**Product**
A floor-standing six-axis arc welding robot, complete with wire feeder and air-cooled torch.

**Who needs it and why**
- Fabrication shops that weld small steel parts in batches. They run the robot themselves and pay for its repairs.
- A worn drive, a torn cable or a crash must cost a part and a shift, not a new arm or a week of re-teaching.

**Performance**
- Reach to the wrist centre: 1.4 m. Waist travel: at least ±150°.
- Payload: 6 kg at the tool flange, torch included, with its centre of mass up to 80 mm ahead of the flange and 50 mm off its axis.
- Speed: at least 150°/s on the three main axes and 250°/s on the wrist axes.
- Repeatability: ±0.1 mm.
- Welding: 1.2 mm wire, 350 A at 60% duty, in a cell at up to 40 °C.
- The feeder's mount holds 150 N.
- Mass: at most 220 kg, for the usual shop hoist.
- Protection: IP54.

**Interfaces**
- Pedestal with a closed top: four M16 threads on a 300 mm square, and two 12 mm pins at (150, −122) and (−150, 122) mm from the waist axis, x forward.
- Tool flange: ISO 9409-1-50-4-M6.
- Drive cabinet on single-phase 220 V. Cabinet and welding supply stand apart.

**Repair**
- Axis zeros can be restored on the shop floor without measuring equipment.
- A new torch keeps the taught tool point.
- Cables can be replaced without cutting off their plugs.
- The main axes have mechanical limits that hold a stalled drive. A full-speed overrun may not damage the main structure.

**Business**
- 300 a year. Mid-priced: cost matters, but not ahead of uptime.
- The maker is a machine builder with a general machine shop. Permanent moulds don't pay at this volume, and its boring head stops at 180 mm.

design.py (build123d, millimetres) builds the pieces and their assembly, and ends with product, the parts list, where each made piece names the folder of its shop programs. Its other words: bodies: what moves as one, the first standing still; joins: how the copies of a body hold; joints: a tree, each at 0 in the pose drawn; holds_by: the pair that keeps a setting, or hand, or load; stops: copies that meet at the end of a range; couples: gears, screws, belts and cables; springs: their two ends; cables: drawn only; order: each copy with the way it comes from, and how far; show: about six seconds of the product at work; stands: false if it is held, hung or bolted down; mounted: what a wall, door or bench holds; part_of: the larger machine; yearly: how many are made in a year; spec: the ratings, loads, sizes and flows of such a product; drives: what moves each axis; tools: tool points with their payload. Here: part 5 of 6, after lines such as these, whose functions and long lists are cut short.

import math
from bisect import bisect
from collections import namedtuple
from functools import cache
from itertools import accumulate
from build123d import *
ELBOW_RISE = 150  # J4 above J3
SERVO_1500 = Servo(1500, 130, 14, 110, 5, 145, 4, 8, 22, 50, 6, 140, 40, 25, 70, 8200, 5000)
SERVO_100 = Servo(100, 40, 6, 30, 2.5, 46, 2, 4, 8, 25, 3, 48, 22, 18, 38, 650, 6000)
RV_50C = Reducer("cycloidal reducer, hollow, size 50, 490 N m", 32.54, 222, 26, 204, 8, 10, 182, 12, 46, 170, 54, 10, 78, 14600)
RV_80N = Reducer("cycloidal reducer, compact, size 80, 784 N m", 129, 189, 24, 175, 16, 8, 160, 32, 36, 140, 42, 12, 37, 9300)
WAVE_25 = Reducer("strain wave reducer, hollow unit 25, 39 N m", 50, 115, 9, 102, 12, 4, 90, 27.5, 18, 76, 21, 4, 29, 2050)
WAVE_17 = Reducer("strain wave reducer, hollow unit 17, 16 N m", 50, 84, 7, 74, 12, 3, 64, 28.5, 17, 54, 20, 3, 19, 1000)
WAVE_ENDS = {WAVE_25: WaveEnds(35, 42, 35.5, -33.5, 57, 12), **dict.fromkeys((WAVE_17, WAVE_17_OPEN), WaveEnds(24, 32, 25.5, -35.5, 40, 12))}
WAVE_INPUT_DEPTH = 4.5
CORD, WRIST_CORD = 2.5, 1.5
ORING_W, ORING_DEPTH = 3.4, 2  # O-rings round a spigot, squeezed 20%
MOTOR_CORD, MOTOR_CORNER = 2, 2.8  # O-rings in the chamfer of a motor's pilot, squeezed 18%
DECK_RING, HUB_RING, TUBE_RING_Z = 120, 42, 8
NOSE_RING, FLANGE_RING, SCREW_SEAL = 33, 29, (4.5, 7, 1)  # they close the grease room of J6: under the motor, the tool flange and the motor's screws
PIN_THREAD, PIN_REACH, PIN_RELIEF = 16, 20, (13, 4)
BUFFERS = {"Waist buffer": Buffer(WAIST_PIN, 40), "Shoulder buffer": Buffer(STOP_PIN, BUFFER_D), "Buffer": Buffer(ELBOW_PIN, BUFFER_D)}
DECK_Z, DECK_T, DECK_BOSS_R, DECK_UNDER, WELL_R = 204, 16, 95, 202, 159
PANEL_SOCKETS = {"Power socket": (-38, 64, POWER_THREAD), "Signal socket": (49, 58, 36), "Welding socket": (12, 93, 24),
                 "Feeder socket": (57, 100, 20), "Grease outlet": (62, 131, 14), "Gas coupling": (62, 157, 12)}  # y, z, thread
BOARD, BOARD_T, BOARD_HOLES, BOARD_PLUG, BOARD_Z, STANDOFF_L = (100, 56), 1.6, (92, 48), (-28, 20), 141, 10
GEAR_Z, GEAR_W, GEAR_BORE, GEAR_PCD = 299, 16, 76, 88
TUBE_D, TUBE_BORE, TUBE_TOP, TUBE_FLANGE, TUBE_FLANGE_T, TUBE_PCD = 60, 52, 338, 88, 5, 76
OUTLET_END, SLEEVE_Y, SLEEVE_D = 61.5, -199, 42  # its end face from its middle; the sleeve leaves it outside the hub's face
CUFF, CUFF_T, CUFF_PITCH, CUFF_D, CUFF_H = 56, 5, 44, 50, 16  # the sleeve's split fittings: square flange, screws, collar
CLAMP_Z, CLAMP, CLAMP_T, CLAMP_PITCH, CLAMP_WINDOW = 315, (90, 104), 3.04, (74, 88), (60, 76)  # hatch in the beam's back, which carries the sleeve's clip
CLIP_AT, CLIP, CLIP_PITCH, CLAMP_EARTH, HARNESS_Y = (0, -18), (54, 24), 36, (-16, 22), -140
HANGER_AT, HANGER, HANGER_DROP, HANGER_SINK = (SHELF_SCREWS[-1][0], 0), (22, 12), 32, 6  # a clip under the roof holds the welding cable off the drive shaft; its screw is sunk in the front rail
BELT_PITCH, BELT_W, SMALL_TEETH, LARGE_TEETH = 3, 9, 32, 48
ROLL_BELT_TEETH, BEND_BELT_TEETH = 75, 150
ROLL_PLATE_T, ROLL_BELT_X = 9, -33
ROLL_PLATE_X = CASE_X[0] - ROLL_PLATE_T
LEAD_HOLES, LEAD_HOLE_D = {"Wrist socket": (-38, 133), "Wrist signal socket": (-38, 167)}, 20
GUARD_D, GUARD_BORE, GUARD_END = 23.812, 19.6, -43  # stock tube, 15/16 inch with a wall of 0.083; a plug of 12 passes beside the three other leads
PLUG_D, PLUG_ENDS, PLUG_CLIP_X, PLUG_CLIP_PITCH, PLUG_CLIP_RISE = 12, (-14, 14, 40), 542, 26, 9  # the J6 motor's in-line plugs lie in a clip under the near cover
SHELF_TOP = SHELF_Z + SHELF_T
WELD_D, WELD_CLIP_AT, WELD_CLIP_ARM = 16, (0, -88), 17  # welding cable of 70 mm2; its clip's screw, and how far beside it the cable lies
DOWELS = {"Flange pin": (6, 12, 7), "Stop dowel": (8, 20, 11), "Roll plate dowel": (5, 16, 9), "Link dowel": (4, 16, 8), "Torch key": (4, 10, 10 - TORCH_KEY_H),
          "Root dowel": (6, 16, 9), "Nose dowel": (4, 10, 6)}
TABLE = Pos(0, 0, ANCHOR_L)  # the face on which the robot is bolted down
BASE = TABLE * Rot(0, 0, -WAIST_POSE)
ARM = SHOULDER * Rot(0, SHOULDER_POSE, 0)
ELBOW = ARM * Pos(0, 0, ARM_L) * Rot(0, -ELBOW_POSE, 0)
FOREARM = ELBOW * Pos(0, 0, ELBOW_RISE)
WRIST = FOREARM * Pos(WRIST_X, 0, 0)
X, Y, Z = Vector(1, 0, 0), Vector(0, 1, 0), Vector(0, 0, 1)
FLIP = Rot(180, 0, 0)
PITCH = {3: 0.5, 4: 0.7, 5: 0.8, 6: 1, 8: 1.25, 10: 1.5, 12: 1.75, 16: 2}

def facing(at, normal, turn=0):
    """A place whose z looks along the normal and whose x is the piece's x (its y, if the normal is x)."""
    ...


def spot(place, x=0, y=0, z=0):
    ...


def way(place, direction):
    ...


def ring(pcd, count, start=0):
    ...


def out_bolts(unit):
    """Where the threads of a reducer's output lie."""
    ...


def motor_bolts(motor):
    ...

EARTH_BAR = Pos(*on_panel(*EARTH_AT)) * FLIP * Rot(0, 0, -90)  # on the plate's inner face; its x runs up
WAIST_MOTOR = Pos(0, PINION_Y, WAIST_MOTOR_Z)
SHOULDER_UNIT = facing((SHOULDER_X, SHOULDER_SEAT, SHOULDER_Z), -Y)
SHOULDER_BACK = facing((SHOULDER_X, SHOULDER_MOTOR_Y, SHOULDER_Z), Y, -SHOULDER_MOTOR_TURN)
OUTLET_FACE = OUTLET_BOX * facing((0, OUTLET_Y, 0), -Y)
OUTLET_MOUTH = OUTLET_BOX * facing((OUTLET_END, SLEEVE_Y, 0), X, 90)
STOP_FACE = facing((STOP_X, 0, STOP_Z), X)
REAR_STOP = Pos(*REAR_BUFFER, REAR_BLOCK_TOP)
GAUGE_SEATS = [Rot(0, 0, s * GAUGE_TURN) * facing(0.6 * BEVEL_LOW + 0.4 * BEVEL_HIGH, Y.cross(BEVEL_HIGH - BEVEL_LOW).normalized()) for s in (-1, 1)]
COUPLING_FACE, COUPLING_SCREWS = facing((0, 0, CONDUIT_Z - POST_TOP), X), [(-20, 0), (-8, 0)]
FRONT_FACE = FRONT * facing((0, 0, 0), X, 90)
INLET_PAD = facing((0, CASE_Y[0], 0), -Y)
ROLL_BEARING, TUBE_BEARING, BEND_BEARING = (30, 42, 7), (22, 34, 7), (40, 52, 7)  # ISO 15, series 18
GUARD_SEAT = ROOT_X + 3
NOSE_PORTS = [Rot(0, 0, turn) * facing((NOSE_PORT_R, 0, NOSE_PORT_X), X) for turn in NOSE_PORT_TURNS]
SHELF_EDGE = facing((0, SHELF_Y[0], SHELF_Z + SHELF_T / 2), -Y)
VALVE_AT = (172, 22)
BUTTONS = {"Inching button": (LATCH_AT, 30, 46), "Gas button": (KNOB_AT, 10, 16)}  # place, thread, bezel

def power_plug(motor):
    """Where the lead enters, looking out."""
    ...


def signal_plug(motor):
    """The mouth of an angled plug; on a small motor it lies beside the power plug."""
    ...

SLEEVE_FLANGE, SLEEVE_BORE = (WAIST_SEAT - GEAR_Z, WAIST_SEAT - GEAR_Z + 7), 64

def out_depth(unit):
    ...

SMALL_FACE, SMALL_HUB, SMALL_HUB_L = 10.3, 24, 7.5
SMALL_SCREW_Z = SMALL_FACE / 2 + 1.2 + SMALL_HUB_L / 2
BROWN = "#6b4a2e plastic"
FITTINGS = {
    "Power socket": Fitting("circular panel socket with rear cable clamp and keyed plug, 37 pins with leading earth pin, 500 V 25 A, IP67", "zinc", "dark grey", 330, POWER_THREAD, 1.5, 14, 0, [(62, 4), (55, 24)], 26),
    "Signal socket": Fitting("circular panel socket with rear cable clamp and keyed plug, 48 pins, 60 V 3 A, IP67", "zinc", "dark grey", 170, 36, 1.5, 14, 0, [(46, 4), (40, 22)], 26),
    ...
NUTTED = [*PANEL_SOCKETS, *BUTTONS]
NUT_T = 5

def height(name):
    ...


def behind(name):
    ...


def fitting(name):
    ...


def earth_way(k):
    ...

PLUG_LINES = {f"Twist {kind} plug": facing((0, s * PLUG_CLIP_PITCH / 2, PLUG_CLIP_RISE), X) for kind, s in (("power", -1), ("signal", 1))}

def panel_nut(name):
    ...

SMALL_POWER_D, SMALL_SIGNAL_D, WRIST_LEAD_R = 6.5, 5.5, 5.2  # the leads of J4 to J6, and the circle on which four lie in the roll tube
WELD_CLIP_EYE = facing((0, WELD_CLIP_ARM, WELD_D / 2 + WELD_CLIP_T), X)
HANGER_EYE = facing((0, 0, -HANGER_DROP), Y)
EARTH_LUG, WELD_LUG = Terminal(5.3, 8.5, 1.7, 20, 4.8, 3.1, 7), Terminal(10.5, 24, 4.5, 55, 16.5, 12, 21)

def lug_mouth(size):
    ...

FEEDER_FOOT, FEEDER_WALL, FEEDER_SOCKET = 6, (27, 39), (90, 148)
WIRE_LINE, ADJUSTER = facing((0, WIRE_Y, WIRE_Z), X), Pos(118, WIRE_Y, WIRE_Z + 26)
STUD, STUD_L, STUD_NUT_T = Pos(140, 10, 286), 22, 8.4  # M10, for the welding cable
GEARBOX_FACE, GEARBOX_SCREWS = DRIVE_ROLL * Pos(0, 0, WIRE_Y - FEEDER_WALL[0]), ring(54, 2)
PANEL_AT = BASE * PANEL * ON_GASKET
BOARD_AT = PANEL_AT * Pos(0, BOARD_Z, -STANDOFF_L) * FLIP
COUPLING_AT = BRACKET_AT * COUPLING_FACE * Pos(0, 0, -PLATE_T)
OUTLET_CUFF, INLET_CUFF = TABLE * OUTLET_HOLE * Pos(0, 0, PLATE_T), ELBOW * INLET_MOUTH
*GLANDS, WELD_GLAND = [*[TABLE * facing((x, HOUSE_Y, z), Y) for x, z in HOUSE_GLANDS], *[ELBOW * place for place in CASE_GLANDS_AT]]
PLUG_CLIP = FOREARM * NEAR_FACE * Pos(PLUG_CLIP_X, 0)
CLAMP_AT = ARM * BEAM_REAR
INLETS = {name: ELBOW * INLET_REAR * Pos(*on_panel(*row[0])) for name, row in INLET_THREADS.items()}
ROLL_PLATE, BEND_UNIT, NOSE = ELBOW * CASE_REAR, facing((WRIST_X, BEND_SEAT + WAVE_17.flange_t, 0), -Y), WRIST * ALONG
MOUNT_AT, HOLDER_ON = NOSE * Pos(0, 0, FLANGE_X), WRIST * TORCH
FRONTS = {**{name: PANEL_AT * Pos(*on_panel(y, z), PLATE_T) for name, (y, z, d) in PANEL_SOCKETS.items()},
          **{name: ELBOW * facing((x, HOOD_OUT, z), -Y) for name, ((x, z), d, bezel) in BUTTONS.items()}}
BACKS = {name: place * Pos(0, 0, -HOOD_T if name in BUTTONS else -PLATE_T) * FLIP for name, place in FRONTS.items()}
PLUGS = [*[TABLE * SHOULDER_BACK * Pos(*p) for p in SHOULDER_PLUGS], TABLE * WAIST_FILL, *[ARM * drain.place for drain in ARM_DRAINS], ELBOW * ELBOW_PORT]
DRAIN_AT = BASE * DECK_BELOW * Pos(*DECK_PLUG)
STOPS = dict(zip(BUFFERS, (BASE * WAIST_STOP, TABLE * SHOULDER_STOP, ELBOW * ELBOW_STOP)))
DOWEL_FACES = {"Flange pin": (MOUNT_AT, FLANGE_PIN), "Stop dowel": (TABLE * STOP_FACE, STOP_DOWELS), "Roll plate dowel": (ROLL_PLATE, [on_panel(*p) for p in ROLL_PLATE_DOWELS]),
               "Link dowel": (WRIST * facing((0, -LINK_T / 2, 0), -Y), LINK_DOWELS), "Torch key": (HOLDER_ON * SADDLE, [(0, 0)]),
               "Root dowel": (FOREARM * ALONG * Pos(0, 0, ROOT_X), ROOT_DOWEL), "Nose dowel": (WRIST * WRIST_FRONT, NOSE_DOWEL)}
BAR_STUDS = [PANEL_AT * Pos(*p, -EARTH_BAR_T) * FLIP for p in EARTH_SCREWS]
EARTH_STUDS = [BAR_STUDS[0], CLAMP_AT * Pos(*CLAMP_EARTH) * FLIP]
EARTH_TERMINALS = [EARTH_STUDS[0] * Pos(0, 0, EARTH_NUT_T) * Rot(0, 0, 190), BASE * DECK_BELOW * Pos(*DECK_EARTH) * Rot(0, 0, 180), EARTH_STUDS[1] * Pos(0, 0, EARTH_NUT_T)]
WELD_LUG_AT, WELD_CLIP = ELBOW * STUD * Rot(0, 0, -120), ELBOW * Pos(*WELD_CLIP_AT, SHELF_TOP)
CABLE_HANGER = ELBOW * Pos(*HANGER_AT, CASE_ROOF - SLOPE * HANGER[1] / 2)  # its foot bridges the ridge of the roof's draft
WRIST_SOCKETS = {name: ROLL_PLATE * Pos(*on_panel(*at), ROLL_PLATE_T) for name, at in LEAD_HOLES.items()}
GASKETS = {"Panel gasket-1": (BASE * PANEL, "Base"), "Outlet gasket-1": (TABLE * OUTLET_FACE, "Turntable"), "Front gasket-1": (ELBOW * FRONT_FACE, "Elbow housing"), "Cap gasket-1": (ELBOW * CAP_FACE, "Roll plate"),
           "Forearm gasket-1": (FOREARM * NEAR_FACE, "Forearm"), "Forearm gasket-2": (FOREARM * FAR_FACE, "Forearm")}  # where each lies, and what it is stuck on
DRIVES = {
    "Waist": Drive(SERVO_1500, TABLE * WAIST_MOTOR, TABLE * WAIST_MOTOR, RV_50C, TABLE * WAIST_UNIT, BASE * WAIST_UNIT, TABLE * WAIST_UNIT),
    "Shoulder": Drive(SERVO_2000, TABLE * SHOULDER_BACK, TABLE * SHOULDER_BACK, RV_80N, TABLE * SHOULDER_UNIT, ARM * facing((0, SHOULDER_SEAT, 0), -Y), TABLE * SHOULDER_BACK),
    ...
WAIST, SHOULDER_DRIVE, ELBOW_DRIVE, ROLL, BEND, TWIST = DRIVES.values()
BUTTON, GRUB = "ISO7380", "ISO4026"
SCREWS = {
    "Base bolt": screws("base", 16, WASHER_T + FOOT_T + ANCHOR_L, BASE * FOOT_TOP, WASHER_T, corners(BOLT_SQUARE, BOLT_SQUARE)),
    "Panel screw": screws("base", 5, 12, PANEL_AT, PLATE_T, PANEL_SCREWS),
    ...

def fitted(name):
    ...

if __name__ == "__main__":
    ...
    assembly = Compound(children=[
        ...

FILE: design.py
        BACKS["Power socket"] * panel_nut("Power socket"),  # Power socket nut-1
        FRONTS["Signal socket"] * fitting("Signal socket"),  # Signal socket-1
        BACKS["Signal socket"] * panel_nut("Signal socket"),  # Signal socket nut-1
        FRONTS["Feeder socket"] * fitting("Feeder socket"),  # Feeder socket-1
        BACKS["Feeder socket"] * panel_nut("Feeder socket"),  # Feeder socket nut-1
        FRONTS["Welding socket"] * fitting("Welding socket"),  # Welding socket-1
        BACKS["Welding socket"] * panel_nut("Welding socket"),  # Welding socket nut-1
        FRONTS["Grease outlet"] * fitting("Grease outlet"),  # Grease outlet-1
        BACKS["Grease outlet"] * panel_nut("Grease outlet"),  # Grease outlet nut-1
        FRONTS["Gas coupling"] * fitting("Gas coupling"),  # Gas coupling-1
        BACKS["Gas coupling"] * panel_nut("Gas coupling"),  # Gas coupling nut-1
        FRONTS["Inching button"] * fitting("Inching button"),  # Inching button-1
        BACKS["Inching button"] * panel_nut("Inching button"),  # Inching button nut-1
        FRONTS["Gas button"] * fitting("Gas button"),  # Gas button-1
        BACKS["Gas button"] * panel_nut("Gas button"),  # Gas button nut-1
        *fitted("Base bolt"),  # Base bolt
        *fitted("Panel screw"),  # Panel screw
        *fitted("Earth screw"),  # Earth screw
        *fitted("Deck earth screw"),  # Deck earth screw
        *fitted("Standoff screw"),  # Standoff screw
        *fitted("Board screw"),  # Board screw
        *fitted("Waist tube screw"),  # Waist tube screw
        *fitted("Waist output screw"),  # Waist output screw
        *fitted("Waist case screw"),  # Waist case screw
        *fitted("Centre gear screw"),  # Centre gear screw
        *fitted("Pinion set screw"),  # Pinion set screw
        *fitted("Waist motor screw"),  # Waist motor screw
        *fitted("Stop screw"),  # Stop screw
        *fitted("Gauge screw"),  # Gauge screw
        *fitted("Outlet cover screw"),  # Outlet cover screw
        *fitted("Outlet plate screw"),  # Outlet plate screw
        *fitted("Outlet fitting screw"),  # Outlet fitting screw
        *fitted("Bracket screw"),  # Bracket screw
        *fitted("Coupling screw"),  # Coupling screw
        *fitted("Shoulder case screw"),  # Shoulder case screw
        *fitted("Shoulder motor screw"),  # Shoulder motor screw
        *fitted("Shoulder gear screw"),  # Shoulder gear screw
        *fitted("Shoulder output screw"),  # Shoulder output screw
        *fitted("Clamp screw"),  # Clamp screw
        *fitted("Clip screw"),  # Clip screw
        *fitted("Arm earth screw"),  # Arm earth screw
        *fitted("Elbow output screw"),  # Elbow output screw
        *fitted("Elbow case screw"),  # Elbow case screw
        *fitted("Elbow motor screw"),  # Elbow motor screw
        *fitted("Elbow gear screw"),  # Elbow gear screw
        *fitted("Front cover screw"),  # Front cover screw
        *fitted("Inlet box screw"),  # Inlet box screw
        *fitted("Inlet fitting screw"),  # Inlet fitting screw
        *fitted("Roll plate screw"),  # Roll plate screw
        *fitted("Rear cap screw"),  # Rear cap screw
        *fitted("Roll motor screw"),  # Roll motor screw
        *fitted("Roll motor set screw"),  # Roll motor set screw
        *fitted("Roll pulley set screw"),  # Roll pulley set screw
        *fitted("Roll input screw"),  # Roll input screw
        *fitted("Roll case screw"),  # Roll case screw
        *fitted("Roll output screw"),  # Roll output screw
        *fitted("Root screw"),  # Root screw
        *fitted("Bend case screw"),  # Bend case screw
        *fitted("Bend motor screw"),  # Bend motor screw
        *fitted("Bend plate screw"),  # Bend plate screw
        *fitted("Bend motor set screw"),  # Bend motor set screw
        *fitted("Bend input screw"),  # Bend input screw
        *fitted("Bend output screw"),  # Bend output screw
        *fitted("Bearing cap screw"),  # Bearing cap screw
        *fitted("Plug clip screw"),  # Plug clip screw
        *fitted("Near cover screw"),  # Near cover screw
        *fitted("Far cover screw"),  # Far cover screw
        *fitted("Nose screw"),  # Nose screw
        *fitted("Twist motor screw"),  # Twist motor screw
        *fitted("Twist input screw"),  # Twist input screw
        *fitted("Twist case screw"),  # Twist case screw
        *fitted("Twist output screw"),  # Twist output screw
        *fitted("Mount screw"),  # Mount screw
        *fitted("Link screw"),  # Link screw
        *fitted("Link clamp screw"),  # Link clamp screw
        *fitted("Holder clamp screw"),  # Holder clamp screw
        *fitted("Holder cap screw"),  # Holder cap screw
        *fitted("Shelf screw"),  # Shelf screw
        *fitted("Feeder screw"),  # Feeder screw
        *fitted("Gearbox screw"),  # Gearbox screw
        *fitted("Valve screw"),  # Valve screw
        *fitted("Weld clip screw"),  # Weld clip screw
        *fitted("Hanger screw"),  # Hanger screw
        *fitted("Stay screw"),  # Stay screw
        *fitted("Roof screw"),  # Roof screw
        *fitted("Hood screw"),  # Hood screw
    ])


# What the product is made of

CREAM = "#f0eadc paint"
MADE = {  # material, finish
    "Base": ("cast iron", "#1c1f23 paint"), "Connector plate": ("steel DC01", "black paint"), "Battery board": ("FR4", "green"), "Waist tube": ("steel C45", "blackened steel"),
    "Turntable": ("ductile iron", CREAM), "Centre gear": ("case-hardening steel 16MnCr5", "steel"), "Pinion": ("case-hardening steel 16MnCr5", "steel"), "Waist stop": ("steel C45", "blackened steel"),
    "Outlet cover": ("aluminium 5052-H32", CREAM), "Outlet plate": ("steel DC01", "black paint"), "Conduit bracket": ("steel DC01", "black paint"),
    "Lower arm": ("aluminium A356", CREAM), "Shoulder plate": ("mild steel S235", "blackened steel"), "Elbow plate": ("mild steel S235", "blackened steel"), "Sleeve clamp": ("steel DC01", "zinc steel"),
    "Elbow housing": ("aluminium A356", CREAM), "Front cover": ("aluminium 5052-H32", CREAM), "Inlet box": ("aluminium A356", CREAM), "Rear cap": ("aluminium A356", CREAM),
    "Roll plate": ("aluminium 6061-T6", CREAM), "Drive shaft": ("steel C45", "blackened steel"), "Roll pulley": ("aluminium 6061-T6", "aluminium"), "Roll tube": ("aluminium 6061-T6", "aluminium"),
    "Roll flange": ("aluminium 6061-T6", CREAM), "Forearm": ("aluminium A356", CREAM), "Forearm cover": ("aluminium A356", CREAM), "Bend plate": ("mild steel S235", "zinc steel"),
    "Bend pulley": ("aluminium 6061-T6", "aluminium"), "Bearing cap": ("aluminium 6061-T6", "aluminium"), "Wrist body": ("aluminium A356", CREAM), "Wrist nose": ("aluminium 6061-T6", CREAM),
    "Twist hub": ("steel C45", "blackened steel"), "Tool flange": ("steel C45", "blackened steel"), "Torch mount": ("aluminium 6061-T6", "black anodised"), "Torch link": ("aluminium 6061-T6", "black anodised"),
    "Torch rod": ("steel C45", "blackened steel"), "Torch holder": ("aluminium 6061-T6", "black anodised"), "Holder cap": ("aluminium 6061-T6", "black anodised"),
    "Shelf": ("phenolic laminate", "#d9a21b plastic"), "Hood": ("aluminium 5052-H32", "aluminium"), "Hood stay": ("aluminium 6061-T6", "aluminium"), "Stop pin": ("alloy steel 42CrMo4", "blackened steel"),
    "Waist pin": ("alloy steel 42CrMo4", "blackened steel"), "Elbow pin": ("alloy steel 42CrMo4", "blackened steel"),
    **{f"{name} gasket": ("rubber NBR", "light grey rubber") for name in ("Panel", "Outlet", "Front", "Cap", "Forearm")},
}
pieces = {name: {"folder": name.lower().replace(" ", "_"), "material": material, "finish": finish} for name, (material, finish) in MADE.items()}


def xyz(v):
    return [round(c, 3) for c in v]


def threads(face, points, d, depth, male=False, pitch=None):
    """The threads that run into a face."""
    return [{"male": male, "d": d, "pitch": pitch or PITCH[d], "from": xyz(spot(face, *p)), "to": xyz(spot(face, *p, -depth))} for p in points]


def buy(name, bought, material, finish, grams, **more):
    pieces[name] = {"bought": bought, "material": material, "finish": finish, "grams": round(grams, 1), **more}


CENTRE = [(0, 0)]

for axis, drive in DRIVES.items():
    m, unit = drive.motor, drive.unit
    servo = f"AC servo motor {m.frame} frame, 220 V {m.watts} W, 3000 rpm rated and {m.top_rpm} at most, shaft seal, 24 V brake, 17-bit absolute encoder, thermal protector read over the encoder's data line"
    servo += ", flying leads" * (m == SERVO_100)
    flange = {"threads": threads(FLIP, [(x, -y) for x, y in motor_bolts(m)], m.thread, m.flange_t + 2)} if m.frame < 100 else {}
    shaft = {"threads": threads(Pos(0, 0, -m.shaft_l) * FLIP, CENTRE, 6, 18)} if m.frame > 100 else {}
    buy(f"{axis} stator", servo, "aluminium", "#16181d paint", 0.63 * m.grams, **flange)
    buy(f"{axis} rotor", servo, "steel", "steel", 0.17 * m.grams, **shaft)
    buy(f"{axis} brake", servo, "steel", "#16181d paint", 0.17 * m.grams)
    buy(f"{axis} encoder", servo, "aluminium", "#16181d paint", 0.03 * m.grams)
    reducer = f"{unit.name}, {unit.ratio} to 1, with its main bearing"
    if unit in WAVE_ENDS:
        ends = WAVE_ENDS[unit]
        taps = {"threads": threads(Pos(0, 0, ends.input_z) * FLIP, ring(ends.input_pcd, 6), 3, WAVE_INPUT_DEPTH)}
    else:
        taps = {"threads": threads(Pos(0, 0, SLEEVE_FLANGE[1]), ring(GEAR_PCD, 6), 5, 7)} if unit == RV_50C else {}
    if unit not in (WAVE_25, WAVE_17):
        pieces[f"{axis} O-ring"] = {"bought": f"ORING {unit.body - 2 * ORING_DEPTH}x{CORD}"}
    case, drive_in = {RV_50C: (0.28, 0.075), RV_80N: (0.36, 0.035)}.get(unit, (0.4, 0.07))  # shares of the unit's mass
    buy(f"{axis} reducer case", reducer, "steel", "blackened steel", case * unit.grams)
    buy(f"{axis} reducer output", reducer, "steel", "blackened steel", (1 - case - drive_in) * unit.grams, threads=threads(Pos(0, 0, unit.out_z), out_bolts(unit), unit.out_thread, out_depth(unit)))
    buy(f"{axis} reducer input", reducer, "steel", "steel", drive_in * unit.grams, **taps)
for name, f in FITTINGS.items():
    buy(name, f.bought, f.material, f.finish, f.grams, threads=threads(Location(), CENTRE, f.thread, f.reach, True, f.pitch))
    if name in NUTTED:
        buy(f"{name} nut", f"panel nut M{f.thread}x{f.pitch}", "brass", "nickel", f.thread / 2, threads=threads(Pos(0, 0, NUT_T), CENTRE, f.thread, NUT_T, False, f.pitch))
for name, (body, (kind, d, length), places) in SCREWS.items():
    flaked = name.startswith(("Root", "Near", "Far", "Inlet box", "Nose", "Shoulder output"))
    pieces[name] = {"bought": f"{kind} M{d}x{length}", "finish": "zinc steel" if kind == BUTTON else "zinc flake steel" if flaked else "black steel"}
for name, (d, length, depth) in DOWELS.items():
    pieces[name] = {"bought": f"ISO2338 {d}x{length}"}
buy("Stop dowel", "hardened dowel pin ISO 8734, 8 m6 x 20", "bearing steel", "ground steel", 7.8)
pieces["Base bolt"]["hosted"] = True
pieces["Base washer"], pieces["Stud nut"] = {"bought": "ISO7089 M16", "finish": "black steel"}, {"bought": "ISO4032 M10", "finish": "zinc steel"}
pieces["Feeder washer"], pieces["Earth nut"] = {"bought": "ISO7089 M6", "finish": "zinc steel"}, {"bought": "ISO4032 M5", "finish": "zinc steel"}
for name in ("Stop pin", "Waist pin", "Elbow pin"):
    pieces[name]["threads"] = threads(Pos(0, 0, -PIN_RELIEF[1]), CENTRE, PIN_THREAD, PIN_REACH - PIN_RELIEF[1], True)
for name, bore, cord in (("Motor", SERVO_1500.pilot, MOTOR_CORD), ("Deck", DECK_RING, CORD), ("Hub", HUB_RING, CORD), ("Tube", TUBE_D - 2 * ORING_DEPTH, CORD),
                         ("Nose", NOSE_RING, WRIST_CORD), ("Flange", FLANGE_RING, WRIST_CORD)):
    pieces[f"{name} O-ring"] = {"bought": f"ORING {bore}x{cord}"}
for name, (pin, d) in BUFFERS.items():
    buy(name, f"polyurethane tube {d} x {(d - pin.nose) // 2}, 90 Shore A, {pin.nose_l} long", "TPU", BROWN, (d ** 2 - pin.nose ** 2) * pin.nose_l / 1060)
buy("Sleeve fitting", "half of a split flange fitting for a 42 mm two-part conduit, with sealing lips, IP54", "PA6", "black plastic", 9)
buy("Earth bar", "earth bar with 8 top-entry spring clamps for 0.5 to 6 mm2, two M5 holes", "copper, tinned", "tin", 55)
buy("Twist power plug", "in-line circular socket and keyed push-pull plug, 12 mm, 6 pins, 250 V 5 A", "brass", "nickel", 22)
buy("Twist signal plug", "screened in-line circular socket and keyed push-pull plug, 12 mm, 8 pins, 60 V 1 A", "brass", "nickel", 22)
buy("Plug clip", "twin snap clip for 12 mm, nylon", "PA6", "black plastic", 3)
buy("Bonded washer", "bonded seal M4, 4.5 x 7 x 1, nitrile, self-centring and captive on its screw", "steel", "zinc steel", 0.2)
buy("Sleeve clip", "ribbed snap clip for a 42 mm conduit, two M5 inserts", "PA6", "black plastic", 35, threads=threads(FLIP, ring(CLIP_PITCH, 2), 5, 10))
buy("Weld clip", "cable clip for 16 mm, nylon", "PA6", "black plastic", 2)
buy("Cable hanger", "self-latching stand-off clip for 16 mm, nylon, M5 insert", "PA6", "black plastic", 10, threads=threads(Location(), CENTRE, 5, 10))
buy("Snap ring", "shaft snap ring SW 22 x 1.2, groove 21.2 x 1.3", "spring steel", "blackened steel", 1.1)
buy("Welding lug", "tubular cable lug 70 mm2, M10", "copper, tinned", "tin", 40)
buy("Stud cap", "terminal cap for an M10 stud", "PVC", "red plastic", 6)
buy("Earth terminal", "bare ring terminal 4 mm2, M5", "copper, tinned", "tin", 1.5)
buy("Standoff", "brass spacer, 10 long, tapped M3 right through", "brass", "brass", 1.8, threads=threads(Pos(0, 0, STANDOFF_L), CENTRE, 3, STANDOFF_L))
buy("Waist seal", "rotary shaft seal 60 x 80 x 8, type A, nbr", "rubber NBR", "black rubber", 32)
buy("Roll seal", "V-ring VL-130, nbr, for shafts of 125 to 135", "rubber NBR", "black rubber", 14)
buy("Skirt seal", "V-ring VL-325, nbr, for shafts of 310 to 335", "rubber NBR", "black rubber", 32)
buy("Motor pulley", "timing pulley HTD 3M, 32 teeth, 9 mm belt, bore 14 with keyway", "aluminium 6061", "aluminium", 24, threads=threads(facing((0, SMALL_HUB / 2, SMALL_SCREW_Z), Y), CENTRE, 4, 5))
for axis, size in (("Roll", ROLL_BEARING), ("Tube", TUBE_BEARING), ("Bend", BEND_BEARING)):
    for part in ("outer", "inner"):
        buy(f"{axis} bearing {part}", "thin section ball bearing {} x {} x {}, radial, sealed".format(*size), "bearing steel", "ground steel", 0.42 * size[0])
for axis, teeth in (("Roll", ROLL_BELT_TEETH), ("Bend", BEND_BELT_TEETH)):
    buy(f"{axis} belt", f"timing belt round-tooth 3 mm, 9 wide, endless, {teeth * BELT_PITCH} long, {teeth} teeth", "rubber", "black rubber", 0.06 * teeth, flexible=True)
FEEDER, WELDING_TORCH, CABLE_END = "wire feed unit with worm gear motor 24 V 60 W and encoder, sprung pressure arm, wire 1.2", "MIG robot torch 350 A, air-cooled, insulated body", "torch cable plug 350 A with grip and strain relief"
FEEDER_PARTS = {"Feeder frame": ("aluminium", "#2a2c30 paint", 900), "Feeder motor": ("steel", "black paint", 1500), "Drive roll": ("steel", "steel", 130), "Pressure roll": ("steel", "steel", 100),
                "Pressure arm": ("aluminium", "#2a2c30 paint", 90), "Pressure spring": ("spring steel", "steel", 6), "Pressure screw": ("steel", "chrome", 90)}
TORCH_PARTS = {"Torch body": ("PA6-GF30", "black plastic", 80), "Neck nut": ("brass", "brass", 45), "Swan neck": ("copper", "black rubber", 200), "Insulator": ("bakelite", "#a82320 plastic", 7),
               "Nozzle seat": ("brass", "brass", 28), "Tip holder": ("brass", "brass", 36), "Contact tip": ("copper", "copper", 11), "Gas nozzle": ("copper", "nickel", 80)}
PLUG_PARTS = {"Power pin": ("brass", "nickel", 190), "Cable grip": ("PA6", "#c4203a plastic", 170), "Strain relief": ("PA6", "black plastic", 45)}
for bought, parts in ((FEEDER, FEEDER_PARTS), (WELDING_TORCH, TORCH_PARTS), (CABLE_END, PLUG_PARTS)):
    for name, row in parts.items():
        buy(name, bought, *row)
for name, male, depth in (("Feeder frame", False, 16), ("Power pin", True, 14)):
    pieces[name]["threads"] = threads((Location() if male else WIRE_LINE) * Pos(0, 0, FEEDER_SOCKET[1]), CENTRE, 24, depth, male, 1.5)
pieces["Feeder frame"]["threads"] += threads(ADJUSTER, CENTRE, 8, 12) + threads(STUD * Pos(0, 0, STUD_L), CENTRE, 10, STUD_L - 1, True)
pieces["Pressure screw"]["threads"] = threads(Pos(0, 0, 3), CENTRE, 8, 13, True)
pieces["Feeder motor"]["threads"] = threads(GEARBOX_FACE * FLIP, GEARBOX_SCREWS, 5, 10)
buy("Shelf washer", "wide washer 8.4 x 24 x 2", "steel", "zinc steel", 6)
buy("Tube cord grip", "split cord grip grommet, four cables of 5.5 to 6.5 mm", "rubber NBR", "black rubber", 4)
buy("Conduit coupling", "insulated wire conduit quick coupling, moulded body and foot with two M4 inserts", "PA6-GF30", "light grey plastic", 20, threads=threads(Location(), COUPLING_SCREWS, 4, 8))
buy("Gas valve", "gas solenoid valve 2/2, 24 V DC 6 W", "brass", "nickel", 140)


def copies(*names):
    """Every copy of a set of screws, the first of any other piece."""
    return [c for n in names for c in ([n] if n[-1].isdigit() else [f"{n}-{k + 1}" for k in range(len(SCREWS[n].places) if n in SCREWS else 1)])]


def numbered(name, first, last):
    return [f"{name}-{k}" for k in range(first, last + 1)]


def motor_of(axis):
    return [f"{axis} stator", f"{axis} brake", f"{axis} encoder"]


def reducer_of(axis):
    return [f"{axis} reducer {part}" for part in ("case", "output", "input")]


def with_nuts(*names):
    return [n + end for n in names for end in ("", " nut")]


BODIES = {
    "base": ["Base", "Waist reducer output"],
    "turntable": ["Turntable", "Waist seal", "Waist stop", "Outlet cover", "Outlet plate", "Conduit bracket", "Conduit coupling", *motor_of("Waist"), *motor_of("Shoulder"), "Waist reducer case",
                  "Shoulder reducer case", "Waist O-ring", "Shoulder O-ring", *numbered("Grease plug", 1, 3), "Stop pin-1", "Shoulder buffer", "Rear buffer", *numbered("Cable gland", 1, 2), "Sleeve fitting-1", "Sleeve fitting-3",
                  *numbered("Motor O-ring", 1, 2), "Outlet gasket", *numbered("Stop dowel", 1, 2), *numbered("Fixture plug", 5, 6)],
    "waist input": ["Waist reducer input", "Centre gear"],
    "waist rotor": ["Waist rotor", "Pinion"],
    "shoulder rotor": ["Shoulder rotor", "Shoulder reducer input"],
    "lower arm": ["Lower arm", "Shoulder plate", "Elbow plate", "Sleeve clamp", "Sleeve clip", "Shoulder reducer output", "Elbow reducer output", *numbered("Grease plug", 4, 5),
                  *numbered("Earth nut", 3, 4), "Earth terminal-3", *numbered("Hub O-ring", 1, 2)],
    "elbow": ["Elbow housing", "Front cover", "Inlet box", "Rear cap", "Roll plate", "Roll bearing outer", "Roll belt", *LEAD_HOLES, *motor_of("Elbow"), *motor_of("Roll"), "Elbow reducer case", "Roll reducer case",
              "Elbow O-ring", "Motor O-ring-3", "Grease plug-6", "Front gasket", "Cap gasket", *numbered("Shelf washer", 1, 4), *numbered("Feeder washer", 1, 4), "Hood stay", "Elbow pin", "Roll seal", "Weld gland",
              "Buffer", "Cable gland-3", "Sleeve fitting-2", "Sleeve fitting-4", "Feeder plug", "Gas fitting", "Shelf", "Hood", *with_nuts(*BUTTONS), "Feeder frame", "Feeder motor", "Pressure screw", "Pressure spring",
              "Welding lug", "Stud nut", "Stud cap", "Weld clip", "Cable hanger", "Gas valve", *PLUG_PARTS, *numbered("Roll plate dowel", 1, 2)],
    "elbow rotor": ["Elbow rotor", "Elbow reducer input"],
    "roll rotor": ["Roll rotor", "Motor pulley-1"],
    "roll input": ["Drive shaft", "Roll pulley", "Roll bearing inner", "Tube bearing outer", "Roll reducer input"],
    "drive roll": ["Drive roll"],
    "pressure arm": ["Pressure arm"],
    "pressure roll": ["Pressure roll"],
    "forearm": ["Forearm", "Roll flange", "Root dowel", "Roll tube", "Snap ring", "Tube cord grip", "Roll reducer output", *numbered("Forearm cover", 1, 2), "Bend plate", "Bend belt", "Bearing cap", "Bend bearing inner", *motor_of("Bend"),
                "Bend reducer case", "Tube bearing inner", *numbered("Forearm gasket", 1, 2), "Plug clip", *PLUG_LINES],
    "bend rotor": ["Bend rotor", "Motor pulley-2"],
    "bend input": ["Bend pulley", "Bend reducer input"],
    "wrist": ["Wrist body", "Wrist nose", "Bend bearing outer", "Bend reducer output", *motor_of("Twist"), "Twist reducer case", "Nose dowel", "Nose O-ring", "Twist O-ring",
              *numbered("Bonded washer", 1, 2), *numbered("Wrist grease plug", 1, 2)],
    "twist rotor": ["Twist rotor", "Twist hub", "Twist reducer input"],
    "flange": ["Tool flange", "Flange O-ring", "Flange pin", "Twist reducer output", "Torch mount", "Torch link", "Torch rod", "Torch holder", "Holder cap", *numbered("Link dowel", 1, 2), "Torch key", *TORCH_PARTS],
}


def hinge(name, on, moves, place, limits=None):
    """A hinge about the place's z."""
    return {"name": name, "type": "hinge", "on": on, "moves": moves, "at": xyz(place.position), "axis": [round(c, 6) for c in way(place, Z)], **({"range": limits} if limits else {})}


def geared(axis, follower, sign):
    return {"follows": follower, "drive": axis.lower(), "ratio": sign * DRIVES[axis].unit.ratio, "between": copies(f"{axis} reducer input", f"{axis} reducer output"), "unit": True}


def driven(axis, rated, peak, speed):
    return {"joint": axis.lower(), "by": copies(f"{axis} stator", f"{axis} rotor"), "rated": rated, "peak": peak, "speed": speed, "brake": True}


def put(names, place=None, travel=60, direction=Z):
    """A step of the order: the copies come from the place's z."""
    listed = [names] if isinstance(names, str) else names
    step = {"put": [c for n in listed for c in ([n] if n[0] == "@" else copies(n))]}
    return {**step, "from": [round(c, 6) for c in way(place, direction)], "travel": travel} if place else step


def screw_in(*names):
    return [put(name, SCREWS[name].places[0], SCREWS[name].size[2] + 2) for name in names]


def group(name, *steps):
    return {"group": name, "steps": list(steps)}


def with_nut(name):
    return [put(name, FRONTS[name], 45), put(f"{name} nut", BACKS[name], 45)]


def whole_motor(axis):
    return [*motor_of(axis), f"{axis} rotor"]


def stretched_on(name):
    return {**put(name), "in_place": "opened"}  # O-rings and the snap ring are stretched or folded into their grooves


def belt_on(name):
    return {**put(name), "in_place": "wound"}  # an endless belt is laid over its pulleys with the motor slid in


def sealed_reducer(axis):
    return [put(reducer_of(axis)), stretched_on(f"{axis} O-ring")]


def stop_pin(copy, buffer):
    pin = BUFFERS[buffer].pin
    return [put(copy, STOPS[buffer], PIN_REACH + pin.length), put(buffer, STOPS[buffer], pin.nose_l)]


def round_the_sleeve(k, cuff):
    """The halves of a fitting are closed off its seat, and slid onto it."""
    name = f"sleeve fitting {k}"
    return [group(name, put(f"Sleeve fitting-{k}"), put(f"Sleeve fitting-{k + 2}", cuff, 30, -X)), put(f"@{name}", cuff, 40)]


def press_in(name):
    face, points = DOWEL_FACES[name]
    return put(numbered(name, 1, len(points)), face, 30)


def stick_on(name):
    return put(name, GASKETS[name][0], 20)


def earth_stud(k, *names):
    return [put(name, EARTH_STUDS[k], 20) for name in names]


def from_the_side(name, lift, out, copy=None):
    """Each screw of a ring is brought in toward the ring's middle, then along its axis."""
    places = SCREWS[name].places
    middle = sum((p.position for p in places), Vector()) / len(places)
    return [{"put": [f"{copy or name}-{k + 1}"], "path": [xyz(way(p, Z) * lift), xyz((p.position - middle).normalized() * out)]} for k, p in enumerate(places)]


ORDER = [
    group("waist reducer", *sealed_reducer("Waist"), put("Centre gear", TABLE, 20), *screw_in("Centre gear screw")),
    group("turntable", put("Turntable"), put(numbered("Fixture plug", 5, 6), TABLE, 12), put("Waist seal", FLIP, 70), put("@waist reducer", FLIP, 70), *screw_in("Waist case screw")),
    group("waist tube", put("Waist tube"), stretched_on("Tube O-ring")),
    put("Base"), put(numbered("Fixture plug", 1, 4), TABLE, 12),
    *stop_pin("Waist pin", "Waist buffer"), put("Skirt seal", TABLE, 20), put("Deck O-ring", TABLE, 60), put("@turntable", TABLE, 80), *screw_in("Waist output screw"), put("@waist tube", FLIP, 350), *screw_in("Waist tube screw"),
    put("Drain fitting", FLIP, 20), put("Earth terminal-2", FLIP, 20), *screw_in("Deck earth screw"), *from_the_side("Base bolt", 5, 60, "Base washer"), *from_the_side("Base bolt", 52, 60),
    group("panel", put("Connector plate"), *screw_in("Earth screw"), put("Earth bar", BAR_STUDS[0], 25), put("Earth nut-5", BAR_STUDS[1], 20), *earth_stud(0, "Earth nut-1", "Earth terminal-1", "Earth nut-2"),
          *[step for name in PANEL_SOCKETS for step in with_nut(name)], put(numbered("Standoff", 1, 4), BOARD_AT, 20), *screw_in("Standoff screw"),
          put("Battery board", BOARD_AT, 20), *screw_in("Board screw")),
    stick_on("Panel gasket-1"), put("@panel", PANEL_AT, 50), *screw_in("Panel screw"), press_in("Stop dowel"), put("Waist stop", STOP_FACE, 30), *screw_in("Stop screw"),
    *[put(f"Cable gland-{k + 1}", GLANDS[k], 20) for k in (0, 1)], *[put(f"Grease plug-{k + 1}", place, 12) for k, place in enumerate(PLUGS[:3])],
    *[put(f"Gauge screw-{k + 1}", place, 12) for k, place in enumerate(GAUGE_SEATS)],
    group("waist motor", put(whole_motor("Waist")), put("Pinion", FLIP, 50), *screw_in("Pinion set screw")),
    put("Motor O-ring-1", WAIST_MOTOR, 20), put("@waist motor", WAIST_MOTOR, 60), *screw_in("Waist motor screw"),
    group("shoulder reducer", *sealed_reducer("Shoulder")),
    put("@shoulder reducer", SHOULDER_UNIT, 80), *screw_in("Shoulder case screw"), put("Motor O-ring-2", SHOULDER_BACK, 20), put(whole_motor("Shoulder"), SHOULDER_BACK, 60),
    *screw_in("Shoulder motor screw", "Shoulder gear screw"), *stop_pin("Stop pin-1", "Shoulder buffer"),
    put("Rear buffer", REAR_STOP, 20), put("Outlet plate", OUTLET_MOUTH, 20), *screw_in("Outlet plate screw"), *round_the_sleeve(1, OUTLET_CUFF), *screw_in("Outlet fitting screw"),
    group("lower arm", put("Lower arm"), put(numbered("Hub O-ring", 1, 2), SHOULDER_BACK, 30)),
    put("@lower arm", SHOULDER_UNIT, 40), put("Shoulder plate", SHOULDER_UNIT, 80), *screw_in("Shoulder output screw"), put("Grease plug-4", PLUGS[3], 20),
    group("elbow reducer", *sealed_reducer("Elbow")),
    group("elbow", put("Elbow housing"), {**put("Cable hanger"), "path": [xyz(way(ELBOW, -Z) * 25), xyz(way(ELBOW, -X) * 180)]}, *screw_in("Hanger screw"),  # through the rear window
          put("@elbow reducer", ELBOW_DRIVE.case, 80), *screw_in("Elbow case screw"), put("Motor O-ring-3", ELBOW_DRIVE.stator, 20),
          put(whole_motor("Elbow"), ELBOW_DRIVE.stator, 60), *screw_in("Elbow motor screw", "Elbow gear screw"), *stop_pin("Elbow pin", "Buffer"), put("Grease plug-6", PLUGS[5], 20), put("Cable gland-3", GLANDS[2], 20)),
    put("@elbow", ELBOW_DRIVE.stator, 60), put("Elbow plate", ELBOW_DRIVE.case, 80), *screw_in("Elbow output screw"), put("Grease plug-5", PLUGS[4], 20),
    group("sleeve clamp", put("Sleeve clamp"), put("Sleeve clip", CLAMP_AT, 20, -Z), *screw_in("Clip screw", "Arm earth screw"), *earth_stud(1, "Earth nut-3", "Earth terminal-3", "Earth nut-4")),
    put("@sleeve clamp", CLAMP_AT, 60), *screw_in("Clamp screw"),
    group("roll reducer", put(reducer_of("Roll")), put("Drive shaft", ROLL_PLATE, 20), *from_the_side("Roll input screw", 12, 20), put(["Roll bearing outer", "Roll bearing inner"], ROLL_PLATE, 30)),
    put("@roll reducer", ROLL.case, 290), *screw_in("Roll case screw"),
    group("roll plate", put("Roll plate"), put(whole_motor("Roll"), ROLL.case, 50), *screw_in("Roll motor screw"), put("Motor pulley-1", ROLL_PLATE, 30),
          *screw_in("Roll motor set screw")),
    group("roll pulley", put("Roll pulley"), put(["Tube bearing outer", "Tube bearing inner"], ROLL_PLATE, 20)),
    press_in("Roll plate dowel"), put("@roll plate", ROLL_PLATE, 130), *screw_in("Roll plate screw"), put("@roll pulley", ROLL_PLATE, 30), *screw_in("Roll pulley set screw"), belt_on("Roll belt"),
    put(list(LEAD_HOLES), ROLL_PLATE, 20),
    group("roll flange", put("Roll flange"), press_in("Root dowel"), put("Roll tube", ROLL_PLATE, 20), put("Tube cord grip", ROLL.case, 20)),
    put("Roll seal", ROLL.case, 20), put("@roll flange", ROLL.case, 300), *screw_in("Roll output screw"), stretched_on("Snap ring"),
    put("Forearm", ROLL.case, 30), *from_the_side("Root screw", 26, 30),
    put("Wrist body", ROLL.case, 130), put(reducer_of("Bend"), BEND.case, 60, -Z), *screw_in("Bend case screw", "Bend output screw"),
    put("Bend pulley", BEND.case, 20, -Z), *screw_in("Bend input screw"),
    group("bend motor", put("Bend plate"), put(whole_motor("Bend"), BEND.case, 40), *screw_in("Bend motor screw"), put("Motor pulley-2", BEND.case, 30, -Z), *screw_in("Bend motor set screw")),
    put("@bend motor", BEND.case, 130, -Z), belt_on("Bend belt"), *screw_in("Bend plate screw"),
    group("nose", put("Wrist nose"), put("Nose O-ring", NOSE, 10, -Z), put(whole_motor("Twist"), NOSE, 40, -Z), put(numbered("Bonded washer", 1, 2), NOSE, 50), *screw_in("Twist motor screw")),
    press_in("Nose dowel"), put("@nose", NOSE, 110), *screw_in("Nose screw"),  # the motor's leads go ahead of it and out at the wrist's side; bearing and cap then pass over them
    put(["Bend bearing outer", "Bend bearing inner"], BEND.case, 60), put("Bearing cap", BEND.case, 60), *screw_in("Bearing cap screw"),
    put("Plug clip", PLUG_CLIP, 20), *screw_in("Plug clip screw"), *[put(name, PLUG_CLIP, 30, X) for name in PLUG_LINES],
    group("twist reducer", *sealed_reducer("Twist"), put("Twist hub", NOSE, 20, -Z), *screw_in("Twist input screw")),
    group("tool flange", put("Tool flange"), put("Flange O-ring", NOSE, 10, -Z)),
    put("@twist reducer", NOSE, 60), *screw_in("Twist case screw"), put("@tool flange", NOSE, 20), *screw_in("Twist output screw"), press_in("Flange pin"),
    *[put(f"Wrist grease plug-{k + 1}", NOSE * port, 12) for k, port in enumerate(NOSE_PORTS)],
    put("Inlet box", ELBOW * INLET_PAD, 30), *screw_in("Inlet box screw"), *[put(name, place, 20) for name, place in INLETS.items()],
    *round_the_sleeve(2, INLET_CUFF), *screw_in("Inlet fitting screw"), put("Weld gland", WELD_GLAND, 20),
    *[stick_on(name) for name in list(GASKETS)[1:]],
    put("Rear cap", ROLL_PLATE, 50), *screw_in("Rear cap screw"), put("Front cover", ELBOW * FRONT_FACE, 20), *screw_in("Front cover screw"),
    put("Forearm cover-1", BEND.case, 40), put("Forearm cover-2", BEND.case, 40, -Z), *screw_in("Near cover screw", "Far cover screw"), put("Outlet cover", OUTLET_FACE, 20), *screw_in("Outlet cover screw"),
    put("Conduit bracket", TABLE, 20), *screw_in("Bracket screw"), put("Conduit coupling", COUPLING_AT, 30, -Z), *screw_in("Coupling screw"),
    group("feeder", put(list(FEEDER_PARTS)), *screw_in("Gearbox screw")),
    group("shelf", put("Shelf"), put("Hood stay", ELBOW, 20), *screw_in("Stay screw")),
    put("@shelf", ELBOW, 30), put(numbered("Shelf washer", 1, 4), ELBOW, 20), *screw_in("Shelf screw"), put("Gas valve", ELBOW, 30), *screw_in("Valve screw"),
    put("@feeder", ELBOW, 60), put(numbered("Feeder washer", 1, 4), ELBOW, 20), *screw_in("Feeder screw"), put(list(PLUG_PARTS), ROLL.case, 20),
    *[put(name, ELBOW, 30) for name in ("Welding lug", "Stud nut", "Stud cap", "Weld clip")], *screw_in("Weld clip screw"),
    group("hood", put("Hood"), *[step for name in BUTTONS for step in with_nut(name)]),
    put("@hood", ELBOW * SHELF_EDGE, 260), *screw_in("Hood screw", "Roof screw"),
    group("torch link", put("Torch link"), press_in("Link dowel")),
    put("Torch mount", NOSE, 20), *screw_in("Mount screw"), put("@torch link", WRIST, 30, Y), *screw_in("Link screw"), put("Torch rod", HOLDER_ON, 30, X), *screw_in("Link clamp screw"),
    put("Torch holder", HOLDER_ON, 40, X), *screw_in("Holder clamp screw"), press_in("Torch key"), put(list(TORCH_PARTS), HOLDER_ON, 30), put("Holder cap", HOLDER_ON, 30), *screw_in("Holder cap screw"),
]


def cable(d, finish, *runs):
    """A cable through runs of (body, place, points); at each point it heads along the arc from the one before to the one after."""
    stops = [(body, spot(place, *p)) for body, place, points in runs for p in points]
    legs = [(b[1] - a[1]) / (b[1] - a[1]).length ** 2 for a, b in zip(stops, stops[1:])]
    heads = [(a + b).normalized() for a, b in zip([legs[0], *legs], [*legs, legs[-1]])]
    return {"d": d, "finish": finish, "through": [[body, xyz(at), xyz(head)] for (body, at), head in zip(stops, heads)]}


def along(body, place, *heights, at=(0, 0)):
    """A straight run on a place's z."""
    return body, place, [(*at, z) for z in heights]


WAIST_SLOTS = [*ring(34, 8, 22.5), (0, 0), (0, -23)]  # where the leads lie in the waist tube
MOTOR_SLOTS, POWER_SPREAD, EARTH_CORE_D = (4, 2, 5), 15, 3  # those of the power leads of J1, J2 and the elbow; their circle in the socket's clamp


def from_socket(socket, slot, spread, *backs):
    x, y = WAIST_SLOTS[slot]
    return along("base", FRONTS[socket], *[-behind(socket) - back for back in backs], at=(-y * spread / 17, -x * spread / 17))


def through_the_waist(slot, *points):
    x, y = WAIST_SLOTS[slot]
    return [("base", BASE, [*points, (x, y, 166), (x, y, DECK_UNDER - 8)]), ("turntable", BASE, [(x, y, TUBE_TOP - 24), (x, y, TUBE_TOP + 2)])]


def up_the_waist(socket, slot, spread, *points):
    """From a socket of the connector plate, in a slack bow and through the waist tube."""
    return [from_socket(socket, slot, spread, 0, 25), *through_the_waist(slot, *points)]


def from_the_bar(k):
    return along("base", PANEL_AT * EARTH_BAR * earth_way(k), -10, 2, 14)


def earth_core(k):
    """A motor's earth core, folded back where its lead's jacket ends in the socket's clamp, and led to the earth bar."""
    x, y = WAIST_SLOTS[MOTOR_SLOTS[min(k, 2)]]
    u, v = ring(11 if k < 2 else 17, 1, (110, 80, 90, 65, 40, 15)[k])[0]
    beside = (u - y * POWER_SPREAD / 17, v - x * POWER_SPREAD / 17)
    return [from_the_bar(k), ("base", PANEL_AT * EARTH_BAR * earth_way(k), [(-12 - 4 * k, 0, 42 + 4 * k)]), along("base", FRONTS["Power socket"], -48 - 2 * k, -behind("Power socket"), at=beside)]


def to_outlet(at, *points):
    return [("turntable", TABLE, points), along("turntable", OUTLET_CUFF, -24, 9, at=at)]


def from_inlet(at, *points):
    return [BOOTS, along("elbow", INLET_CUFF, CUFF_H, -4, at=at), ("elbow", ELBOW, points)]


def down_the_forearm(socket, side_by_side, turn, *points):
    """From a plug on the roll plate, round in the rear cap, and forward in the guard tube, in which the lead lies at that angle."""
    (y0, z0), end = LEAD_HOLES[socket], ROLL_PLATE_X - height(socket)
    (y, z), z0 = ring(2 * WRIST_LEAD_R, 1, turn)[0], z0 - ELBOW_RISE + side_by_side
    loop = [(end, y0, z0), (end - 12, y0, z0), (-96, y0 - 2, z0), (y - 118, -18, 0.7 * z0 + 0.3 * side_by_side), (-96, y + 4, (z + z0 / 2) / 1.5), (GUARD_END - 22, y, z), (GUARD_END - 8, y, z)]
    return [("elbow", FOREARM, loop), ("forearm", FOREARM, [(GUARD_SEAT + 6, y, z), (GUARD_SEAT + 20, y, z), *points])]


def to_line_plug(name):
    return along("forearm", PLUG_CLIP * PLUG_LINES[name], PLUG_ENDS[0] - 30, PLUG_ENDS[0])


def flying_lead(name, plug, *points):
    """From its plug under the near cover, in through the bearing cap to the J6 motor."""
    return [along("forearm", PLUG_CLIP * PLUG_LINES[name], PLUG_ENDS[2], PLUG_ENDS[2] + 12), ("forearm", FOREARM, points), plugged("wrist", TWIST, plug, 14)]


def plugged(body, drive, plug, lead_in=25):
    return along(body, drive.stator * plug(drive.motor), lead_in, 0)


POWER, SIGNAL, HOSE, EARTH = "black rubber", "#24262a plastic", "#2447c8 plastic", "#8fae2a plastic"
GAS_VALVE = Pos(*VALVE_AT, SHELF_TOP + 12)
SLEEVE_UP = [("turntable", TABLE, [(176, -195, 516), (195, -185, 544)]),
             ("lower arm", ARM, [(0, HARNESS_Y, 128), (0, HARNESS_Y, 160)])]  # outside the shoulder's hub, and in at the lower arm's window
IN_THE_SLEEVE = [*SLEEVE_UP, ("lower arm", ARM, [(0, HARNESS_Y, 262), (0, HARNESS_Y, 350), (0, HARNESS_Y, 400), (-13, -127, 483), (-5, -138, 525)]),
                 ("elbow", ELBOW, [(-4, -228, 38), (11, -239, 71), (58, -190, 133)])]  # up the beam, and in a bow outside the plane that it sweeps; the leads share the sleeve's centre line
BOOTS = ("elbow", ELBOW, [(72, -136, 146)])  # where the trunks fan out, in the sleeve's upper end

# Rails, all from the cabinet and the welding supply, which stand apart:
#   motor power, six drives on 220 V: J1 7 A (20 A peak), J2 8.5 A (25 A) and J3 5 A (13 A) on 1.5 mm2; J4, J5 1.6 A (5 A) and J6 1.1 A (3.3 A) on 0.5 mm2;
#   18 phases, 12 brake cores and one earth take 31 of the Power socket's 37 pins
#   earth: that pin, on 4 mm2, to the stud of the Earth bar; its eight ways take the six motors' earth cores and a lead of 4 mm2 each to the base's deck
#   and to the stud on the lower arm's Sleeve clamp; fuses and breakers are in the cabinet
#   24 V, 3.6 A: one brake output of each drive, two cores in its motor's power lead; the cabinet's two-channel stop cuts the drives and these outputs
#   5 V, 0.1 A each: the encoder input of each drive; three screened pairs (supply, data, backup) in a lead of its own to each motor; 36 pins of the Signal socket
#   J5 and J6 part at the roll plate: 12 pins of the Wrist socket for phases, earth and brakes, and 12 of the Wrist signal socket for the encoders;
#   the J6 motor's flying leads end in the Twist power plug and the Twist signal plug, under the forearm's near cover
#   3.6 V, 0.2 mA: Battery board, with a fuse and a diode on each cell, to the encoders' backup pins in the Signal socket
#   24 V, 3.3 A (8 A peak): the welding supply's feeder driver, valve output and two button inputs; Feeder socket, a lead of its own, Feeder plug, the feeder's terminal box
#   welding current, 350 A at 60% on 70 mm2: Welding socket, a cable in the harness, Cable hanger, Weld gland, Weld clip, Welding lug on the feeder's stud; on through power pin, torch cable,
#   swan neck, tip holder and contact tip, and back through the work. The shelf, the torch's jacket and the conduit coupling keep it and the live wire off the arm.
#   The cable gives off 25 W/m: in the sleeve, in a cell at 40 C, its core reaches 89 C and its jacket 82 C at most. It is of EPDM for 105 C, the other leads are for 90 C.
# Gas: Gas coupling, one PA12 hose for 100 C through the harness and the Gas fitting, Gas valve, the feeder's torch socket, torch cable, nozzle.
# The main harness is made up and tested on the connector plate. Its two trunks are bundles of the leads of J3 to J6, which fan out under shrunk-on boots.
# It is drawn in from the base, one plug at a time and the largest first; the two-part sleeve, the sleeve fittings' halves and the split glands then close round it.
# The four wrist leads go forward through the roll tube in the same way, with their small plugs on. The arm's earth lead leaves the sleeve beside the clip.
CABLES = [
    cable(4, EARTH, along("base", FRONTS["Power socket"], -40, -50, at=(0, 17)), ("base", PANEL_AT, [(32, 96, -68), (14, 110, -52), (20, 106, -19)]), along("base", EARTH_TERMINALS[0] * lug_mouth(EARTH_LUG), 8, 0)),
    cable(4, EARTH, from_the_bar(7), ("base", BASE, [(-150, -58, 165), (-99, -52, 180)]), along("base", EARTH_TERMINALS[1] * lug_mouth(EARTH_LUG), 6, 0)),
    cable(4, EARTH, from_the_bar(6), *through_the_waist(9, (-110, -50, 118), (-24, -32, 119)), *to_outlet((-15.5, -5.5), (-18, -30, 363), (-20, -71, 380), (1, -140, 383), (40, -188, 401)),
          *SLEEVE_UP, ("lower arm", ARM, [(0, HARNESS_Y, CLAMP_Z - 104), (14, HARNESS_Y + 14, CLAMP_Z - 72), (22, HARNESS_Y + 20, CLAMP_Z - 46)]), along("lower arm", EARTH_TERMINALS[2] * lug_mouth(EARTH_LUG), 8, 0)),

    *[cable(EARTH_CORE_D, EARTH, *earth_core(k)) for k in range(len(DRIVES))],
    cable(8, "white plastic", along("base", DRAIN_AT, height("Drain fitting"), 28), ("base", BASE, [(-74, 37, 130), (-130, 58, 127)]), along("base", FRONTS["Grease outlet"], -50, -behind("Grease outlet"))),  # the waist's grease drain
    cable(5, SIGNAL, along("base", BOARD_AT * Pos(*BOARD_PLUG), BOARD_T, 30), ("base", PANEL_AT, [(-29, 112, -56), (-38, 88, -70)]), along("base", FRONTS["Signal socket"], -54, -40, at=(0, 12.5))),
    cable(8, POWER, *up_the_waist("Power socket", MOTOR_SLOTS[0], POWER_SPREAD, (-147, -38, 93), (-45, -8, 113)), ("turntable", TABLE, [(-37, -22, 382), (-80, -31, 377)]), along("turntable", GLANDS[0], -16, 0, 30, at=(-5, 0)),
          ("turntable", TABLE, [(-108, 110, 366), (-104, 180, 400), (-83, 243, 451), (-54, 241, 493)]), plugged("turntable", WAIST, power_plug)),
    cable(6, SIGNAL, *up_the_waist("Signal socket", 3, 7, (-112, 34, 66), (-45, 14, 95)), ("turntable", TABLE, [(-25, -8, 378), (-75, -19, 373)]), along("turntable", GLANDS[0], -16, 0, 30, at=(5, 0)),
          ("turntable", TABLE, [(-86, 91, 381), (-75, 83, 434), (-55, 46, 461), (-20, 21, 464), (28, 21, 450)]), plugged("turntable", WAIST, signal_plug, 16)),
    cable(8, POWER, *up_the_waist("Power socket", MOTOR_SLOTS[1], POWER_SPREAD, (-146, -36, 80), (-28, 5, 92)), ("turntable", TABLE, [(-5, -7, 393), (-70, -29, 412)]), along("turntable", GLANDS[1], -16, 0, 30, at=(-5, 0)),
          ("turntable", TABLE, [(-100, 120, 405), (-60, 198, 412), (20, 205, 402), (100, 176, 408), (165, 168, 438)]), plugged("turntable", SHOULDER_DRIVE, power_plug, 16)),
    cable(7, SIGNAL, *up_the_waist("Signal socket", 1, 12, (-98, 42, 47), (-26, 24, 78)), ("turntable", TABLE, [(9, 3, 387), (-10, -10, 413), (-74, -17, 413)]), along("turntable", GLANDS[1], -16, 0, 30, at=(5, 0)),
          ("turntable", TABLE, [(-100, 105, 440), (-95, 118, 530), (-50, 90, 610), (40, 66, 660), (104, 70, 679), (140, 84, 676)]), plugged("turntable", SHOULDER_DRIVE, signal_plug, 14)),
    cable(14, POWER, *up_the_waist("Power socket", MOTOR_SLOTS[2], POWER_SPREAD, (-118, -47, 74), (-42, -27, 106)), *to_outlet((-9.5, 4), (-11, -35, 387), (-13, -92, 401), (0, -150, 392), (39, -197, 411)), *IN_THE_SLEEVE, BOOTS),
    cable(WELD_D, POWER, *up_the_waist("Welding socket", 8, 0, (-109, 0, 90), (-33, -1, 105)), *to_outlet((7.5, 5), (2, -27, 392), (-1, -84, 413), (5, -147, 415), (34, -188, 428)), *IN_THE_SLEEVE,
          *from_inlet((0, 0), (129, -62, 159), (135, -39, 177)), along("elbow", CABLE_HANGER * HANGER_EYE, -HANGER[1] / 2, HANGER[1] / 2),
          along("elbow", WELD_GLAND, -20, 0, 24, 34), ("elbow", ELBOW, [(111, 170, 193), (47, 193, 232), (-20, 140, 268), (-74, 62, 286), (-93, -17, 275), (-57, -62, 259)]),
          along("elbow", WELD_CLIP * WELD_CLIP_EYE, -8, 8), ("elbow", ELBOW, [(48, -76, 262), (91, -65, 282)]), along("elbow", WELD_LUG_AT * lug_mouth(WELD_LUG), 4, 0)),
    cable(11, SIGNAL, *up_the_waist("Signal socket", 0, 3, (-89, 30, 49), (-15, 14, 76)), *to_outlet((0, -10), (18, -33, 387), (21, -83, 406), (29, -140, 415), (53, -176, 430)), *IN_THE_SLEEVE, BOOTS),
    cable(7, SIGNAL, *up_the_waist("Feeder socket", 6, 0, (-93, 19, 67), (-25, -9, 84)), *to_outlet((-9.5, -11), (-3, -40, 373), (7, -98, 388), (26, -146, 396), (60, -180, 421)), *IN_THE_SLEEVE,
          *from_inlet((12, -5), (130, -89, 145), (139, -84, 164), (131, -87, 187)), along("elbow", INLETS["Feeder plug"], -9, -6)),
    cable(6, HOSE, *up_the_waist("Gas coupling", 7, 0, (-109, 44, 113), (-13, 5, 84)), *to_outlet((10, -11), (15, -39, 374), (31, -97, 408), (37, -150, 429), (56, -180, 445)), *IN_THE_SLEEVE,
          *from_inlet((12, 5), (128, -90, 159), (139, -97, 187), (129, -105, 202)), along("elbow", INLETS["Gas fitting"], -7, 0, 20)),
    cable(SLEEVE_D, POWER, along("turntable", OUTLET_CUFF, 9, CUFF_H + 8), *IN_THE_SLEEVE, BOOTS, along("elbow", INLET_CUFF, CUFF_H + 8, 9)),
    cable(8, POWER, *from_inlet((3, -13), (128, -64, 128), (141, -24, 121), (138, 47, 116)), along("elbow", GLANDS[2], -16, 30, at=(5, 0)),
          ("elbow", ELBOW, [(106, 148, 114), (10, 152, 100), (-85, 156, 60), (-124, 160, -10), (-122, 162, -62)]), plugged("elbow", ELBOW_DRIVE, power_plug, 14)),
    cable(6, SIGNAL, *from_inlet((-5, -13), (117, -62, 128), (124, -24, 121), (121, 40, 116)), along("elbow", GLANDS[2], -16, 30, at=(-5, 0)),
          ("elbow", ELBOW, [(108, 140, 100), (88, 122, 66)]), plugged("elbow", ELBOW_DRIVE, signal_plug, 20)),
    cable(SMALL_POWER_D, POWER, *from_inlet((-2, 13), (119, -60, 170), (121, -19, 188), (106, 20, 212), (63, 57, 202)), plugged("elbow", ROLL, power_plug, 10)),
    cable(SMALL_SIGNAL_D, SIGNAL, *from_inlet((-8, 10), (113, -58, 166), (113, -22, 193), (99, 14, 213), (71, 42, 210)), plugged("elbow", ROLL, signal_plug, 10)),
    cable(9, POWER, *from_inlet((-11, -7), (106, -66, 137), (91, -34, 131), (74, -29, 130)), along("elbow", WRIST_SOCKETS["Wrist socket"], -50, -ROLL_PLATE_T)),
    cable(7, SIGNAL, *from_inlet((-13, 3), (104, -54, 154), (88, -38, 161)), along("elbow", WRIST_SOCKETS["Wrist signal socket"], -70, -ROLL_PLATE_T)),
    cable(9, HOSE, along("elbow", INLETS["Gas fitting"], 20, 26), ("elbow", ELBOW, [(57, -118, 214), (40, -162, 226), (27, -202, 213), (5, -230, 183), (-17, -238, 143), (-42, -232, 104), (-72, -212, 100), (-88, -196, 126),
                                                                                  (-54, -196, 210), (-46, -168, 256), (-26, -128, 286), (70, -116, 268), (148, -86, 258)]),
          along("elbow", ELBOW * GAS_VALVE * facing((0, 0, 0), -Y), 60, 45)),  # the same hose in spiral wrap
    cable(6, HOSE, along("elbow", ELBOW * GAS_VALVE * facing((0, 0, 0), -Y), 45, 22)),
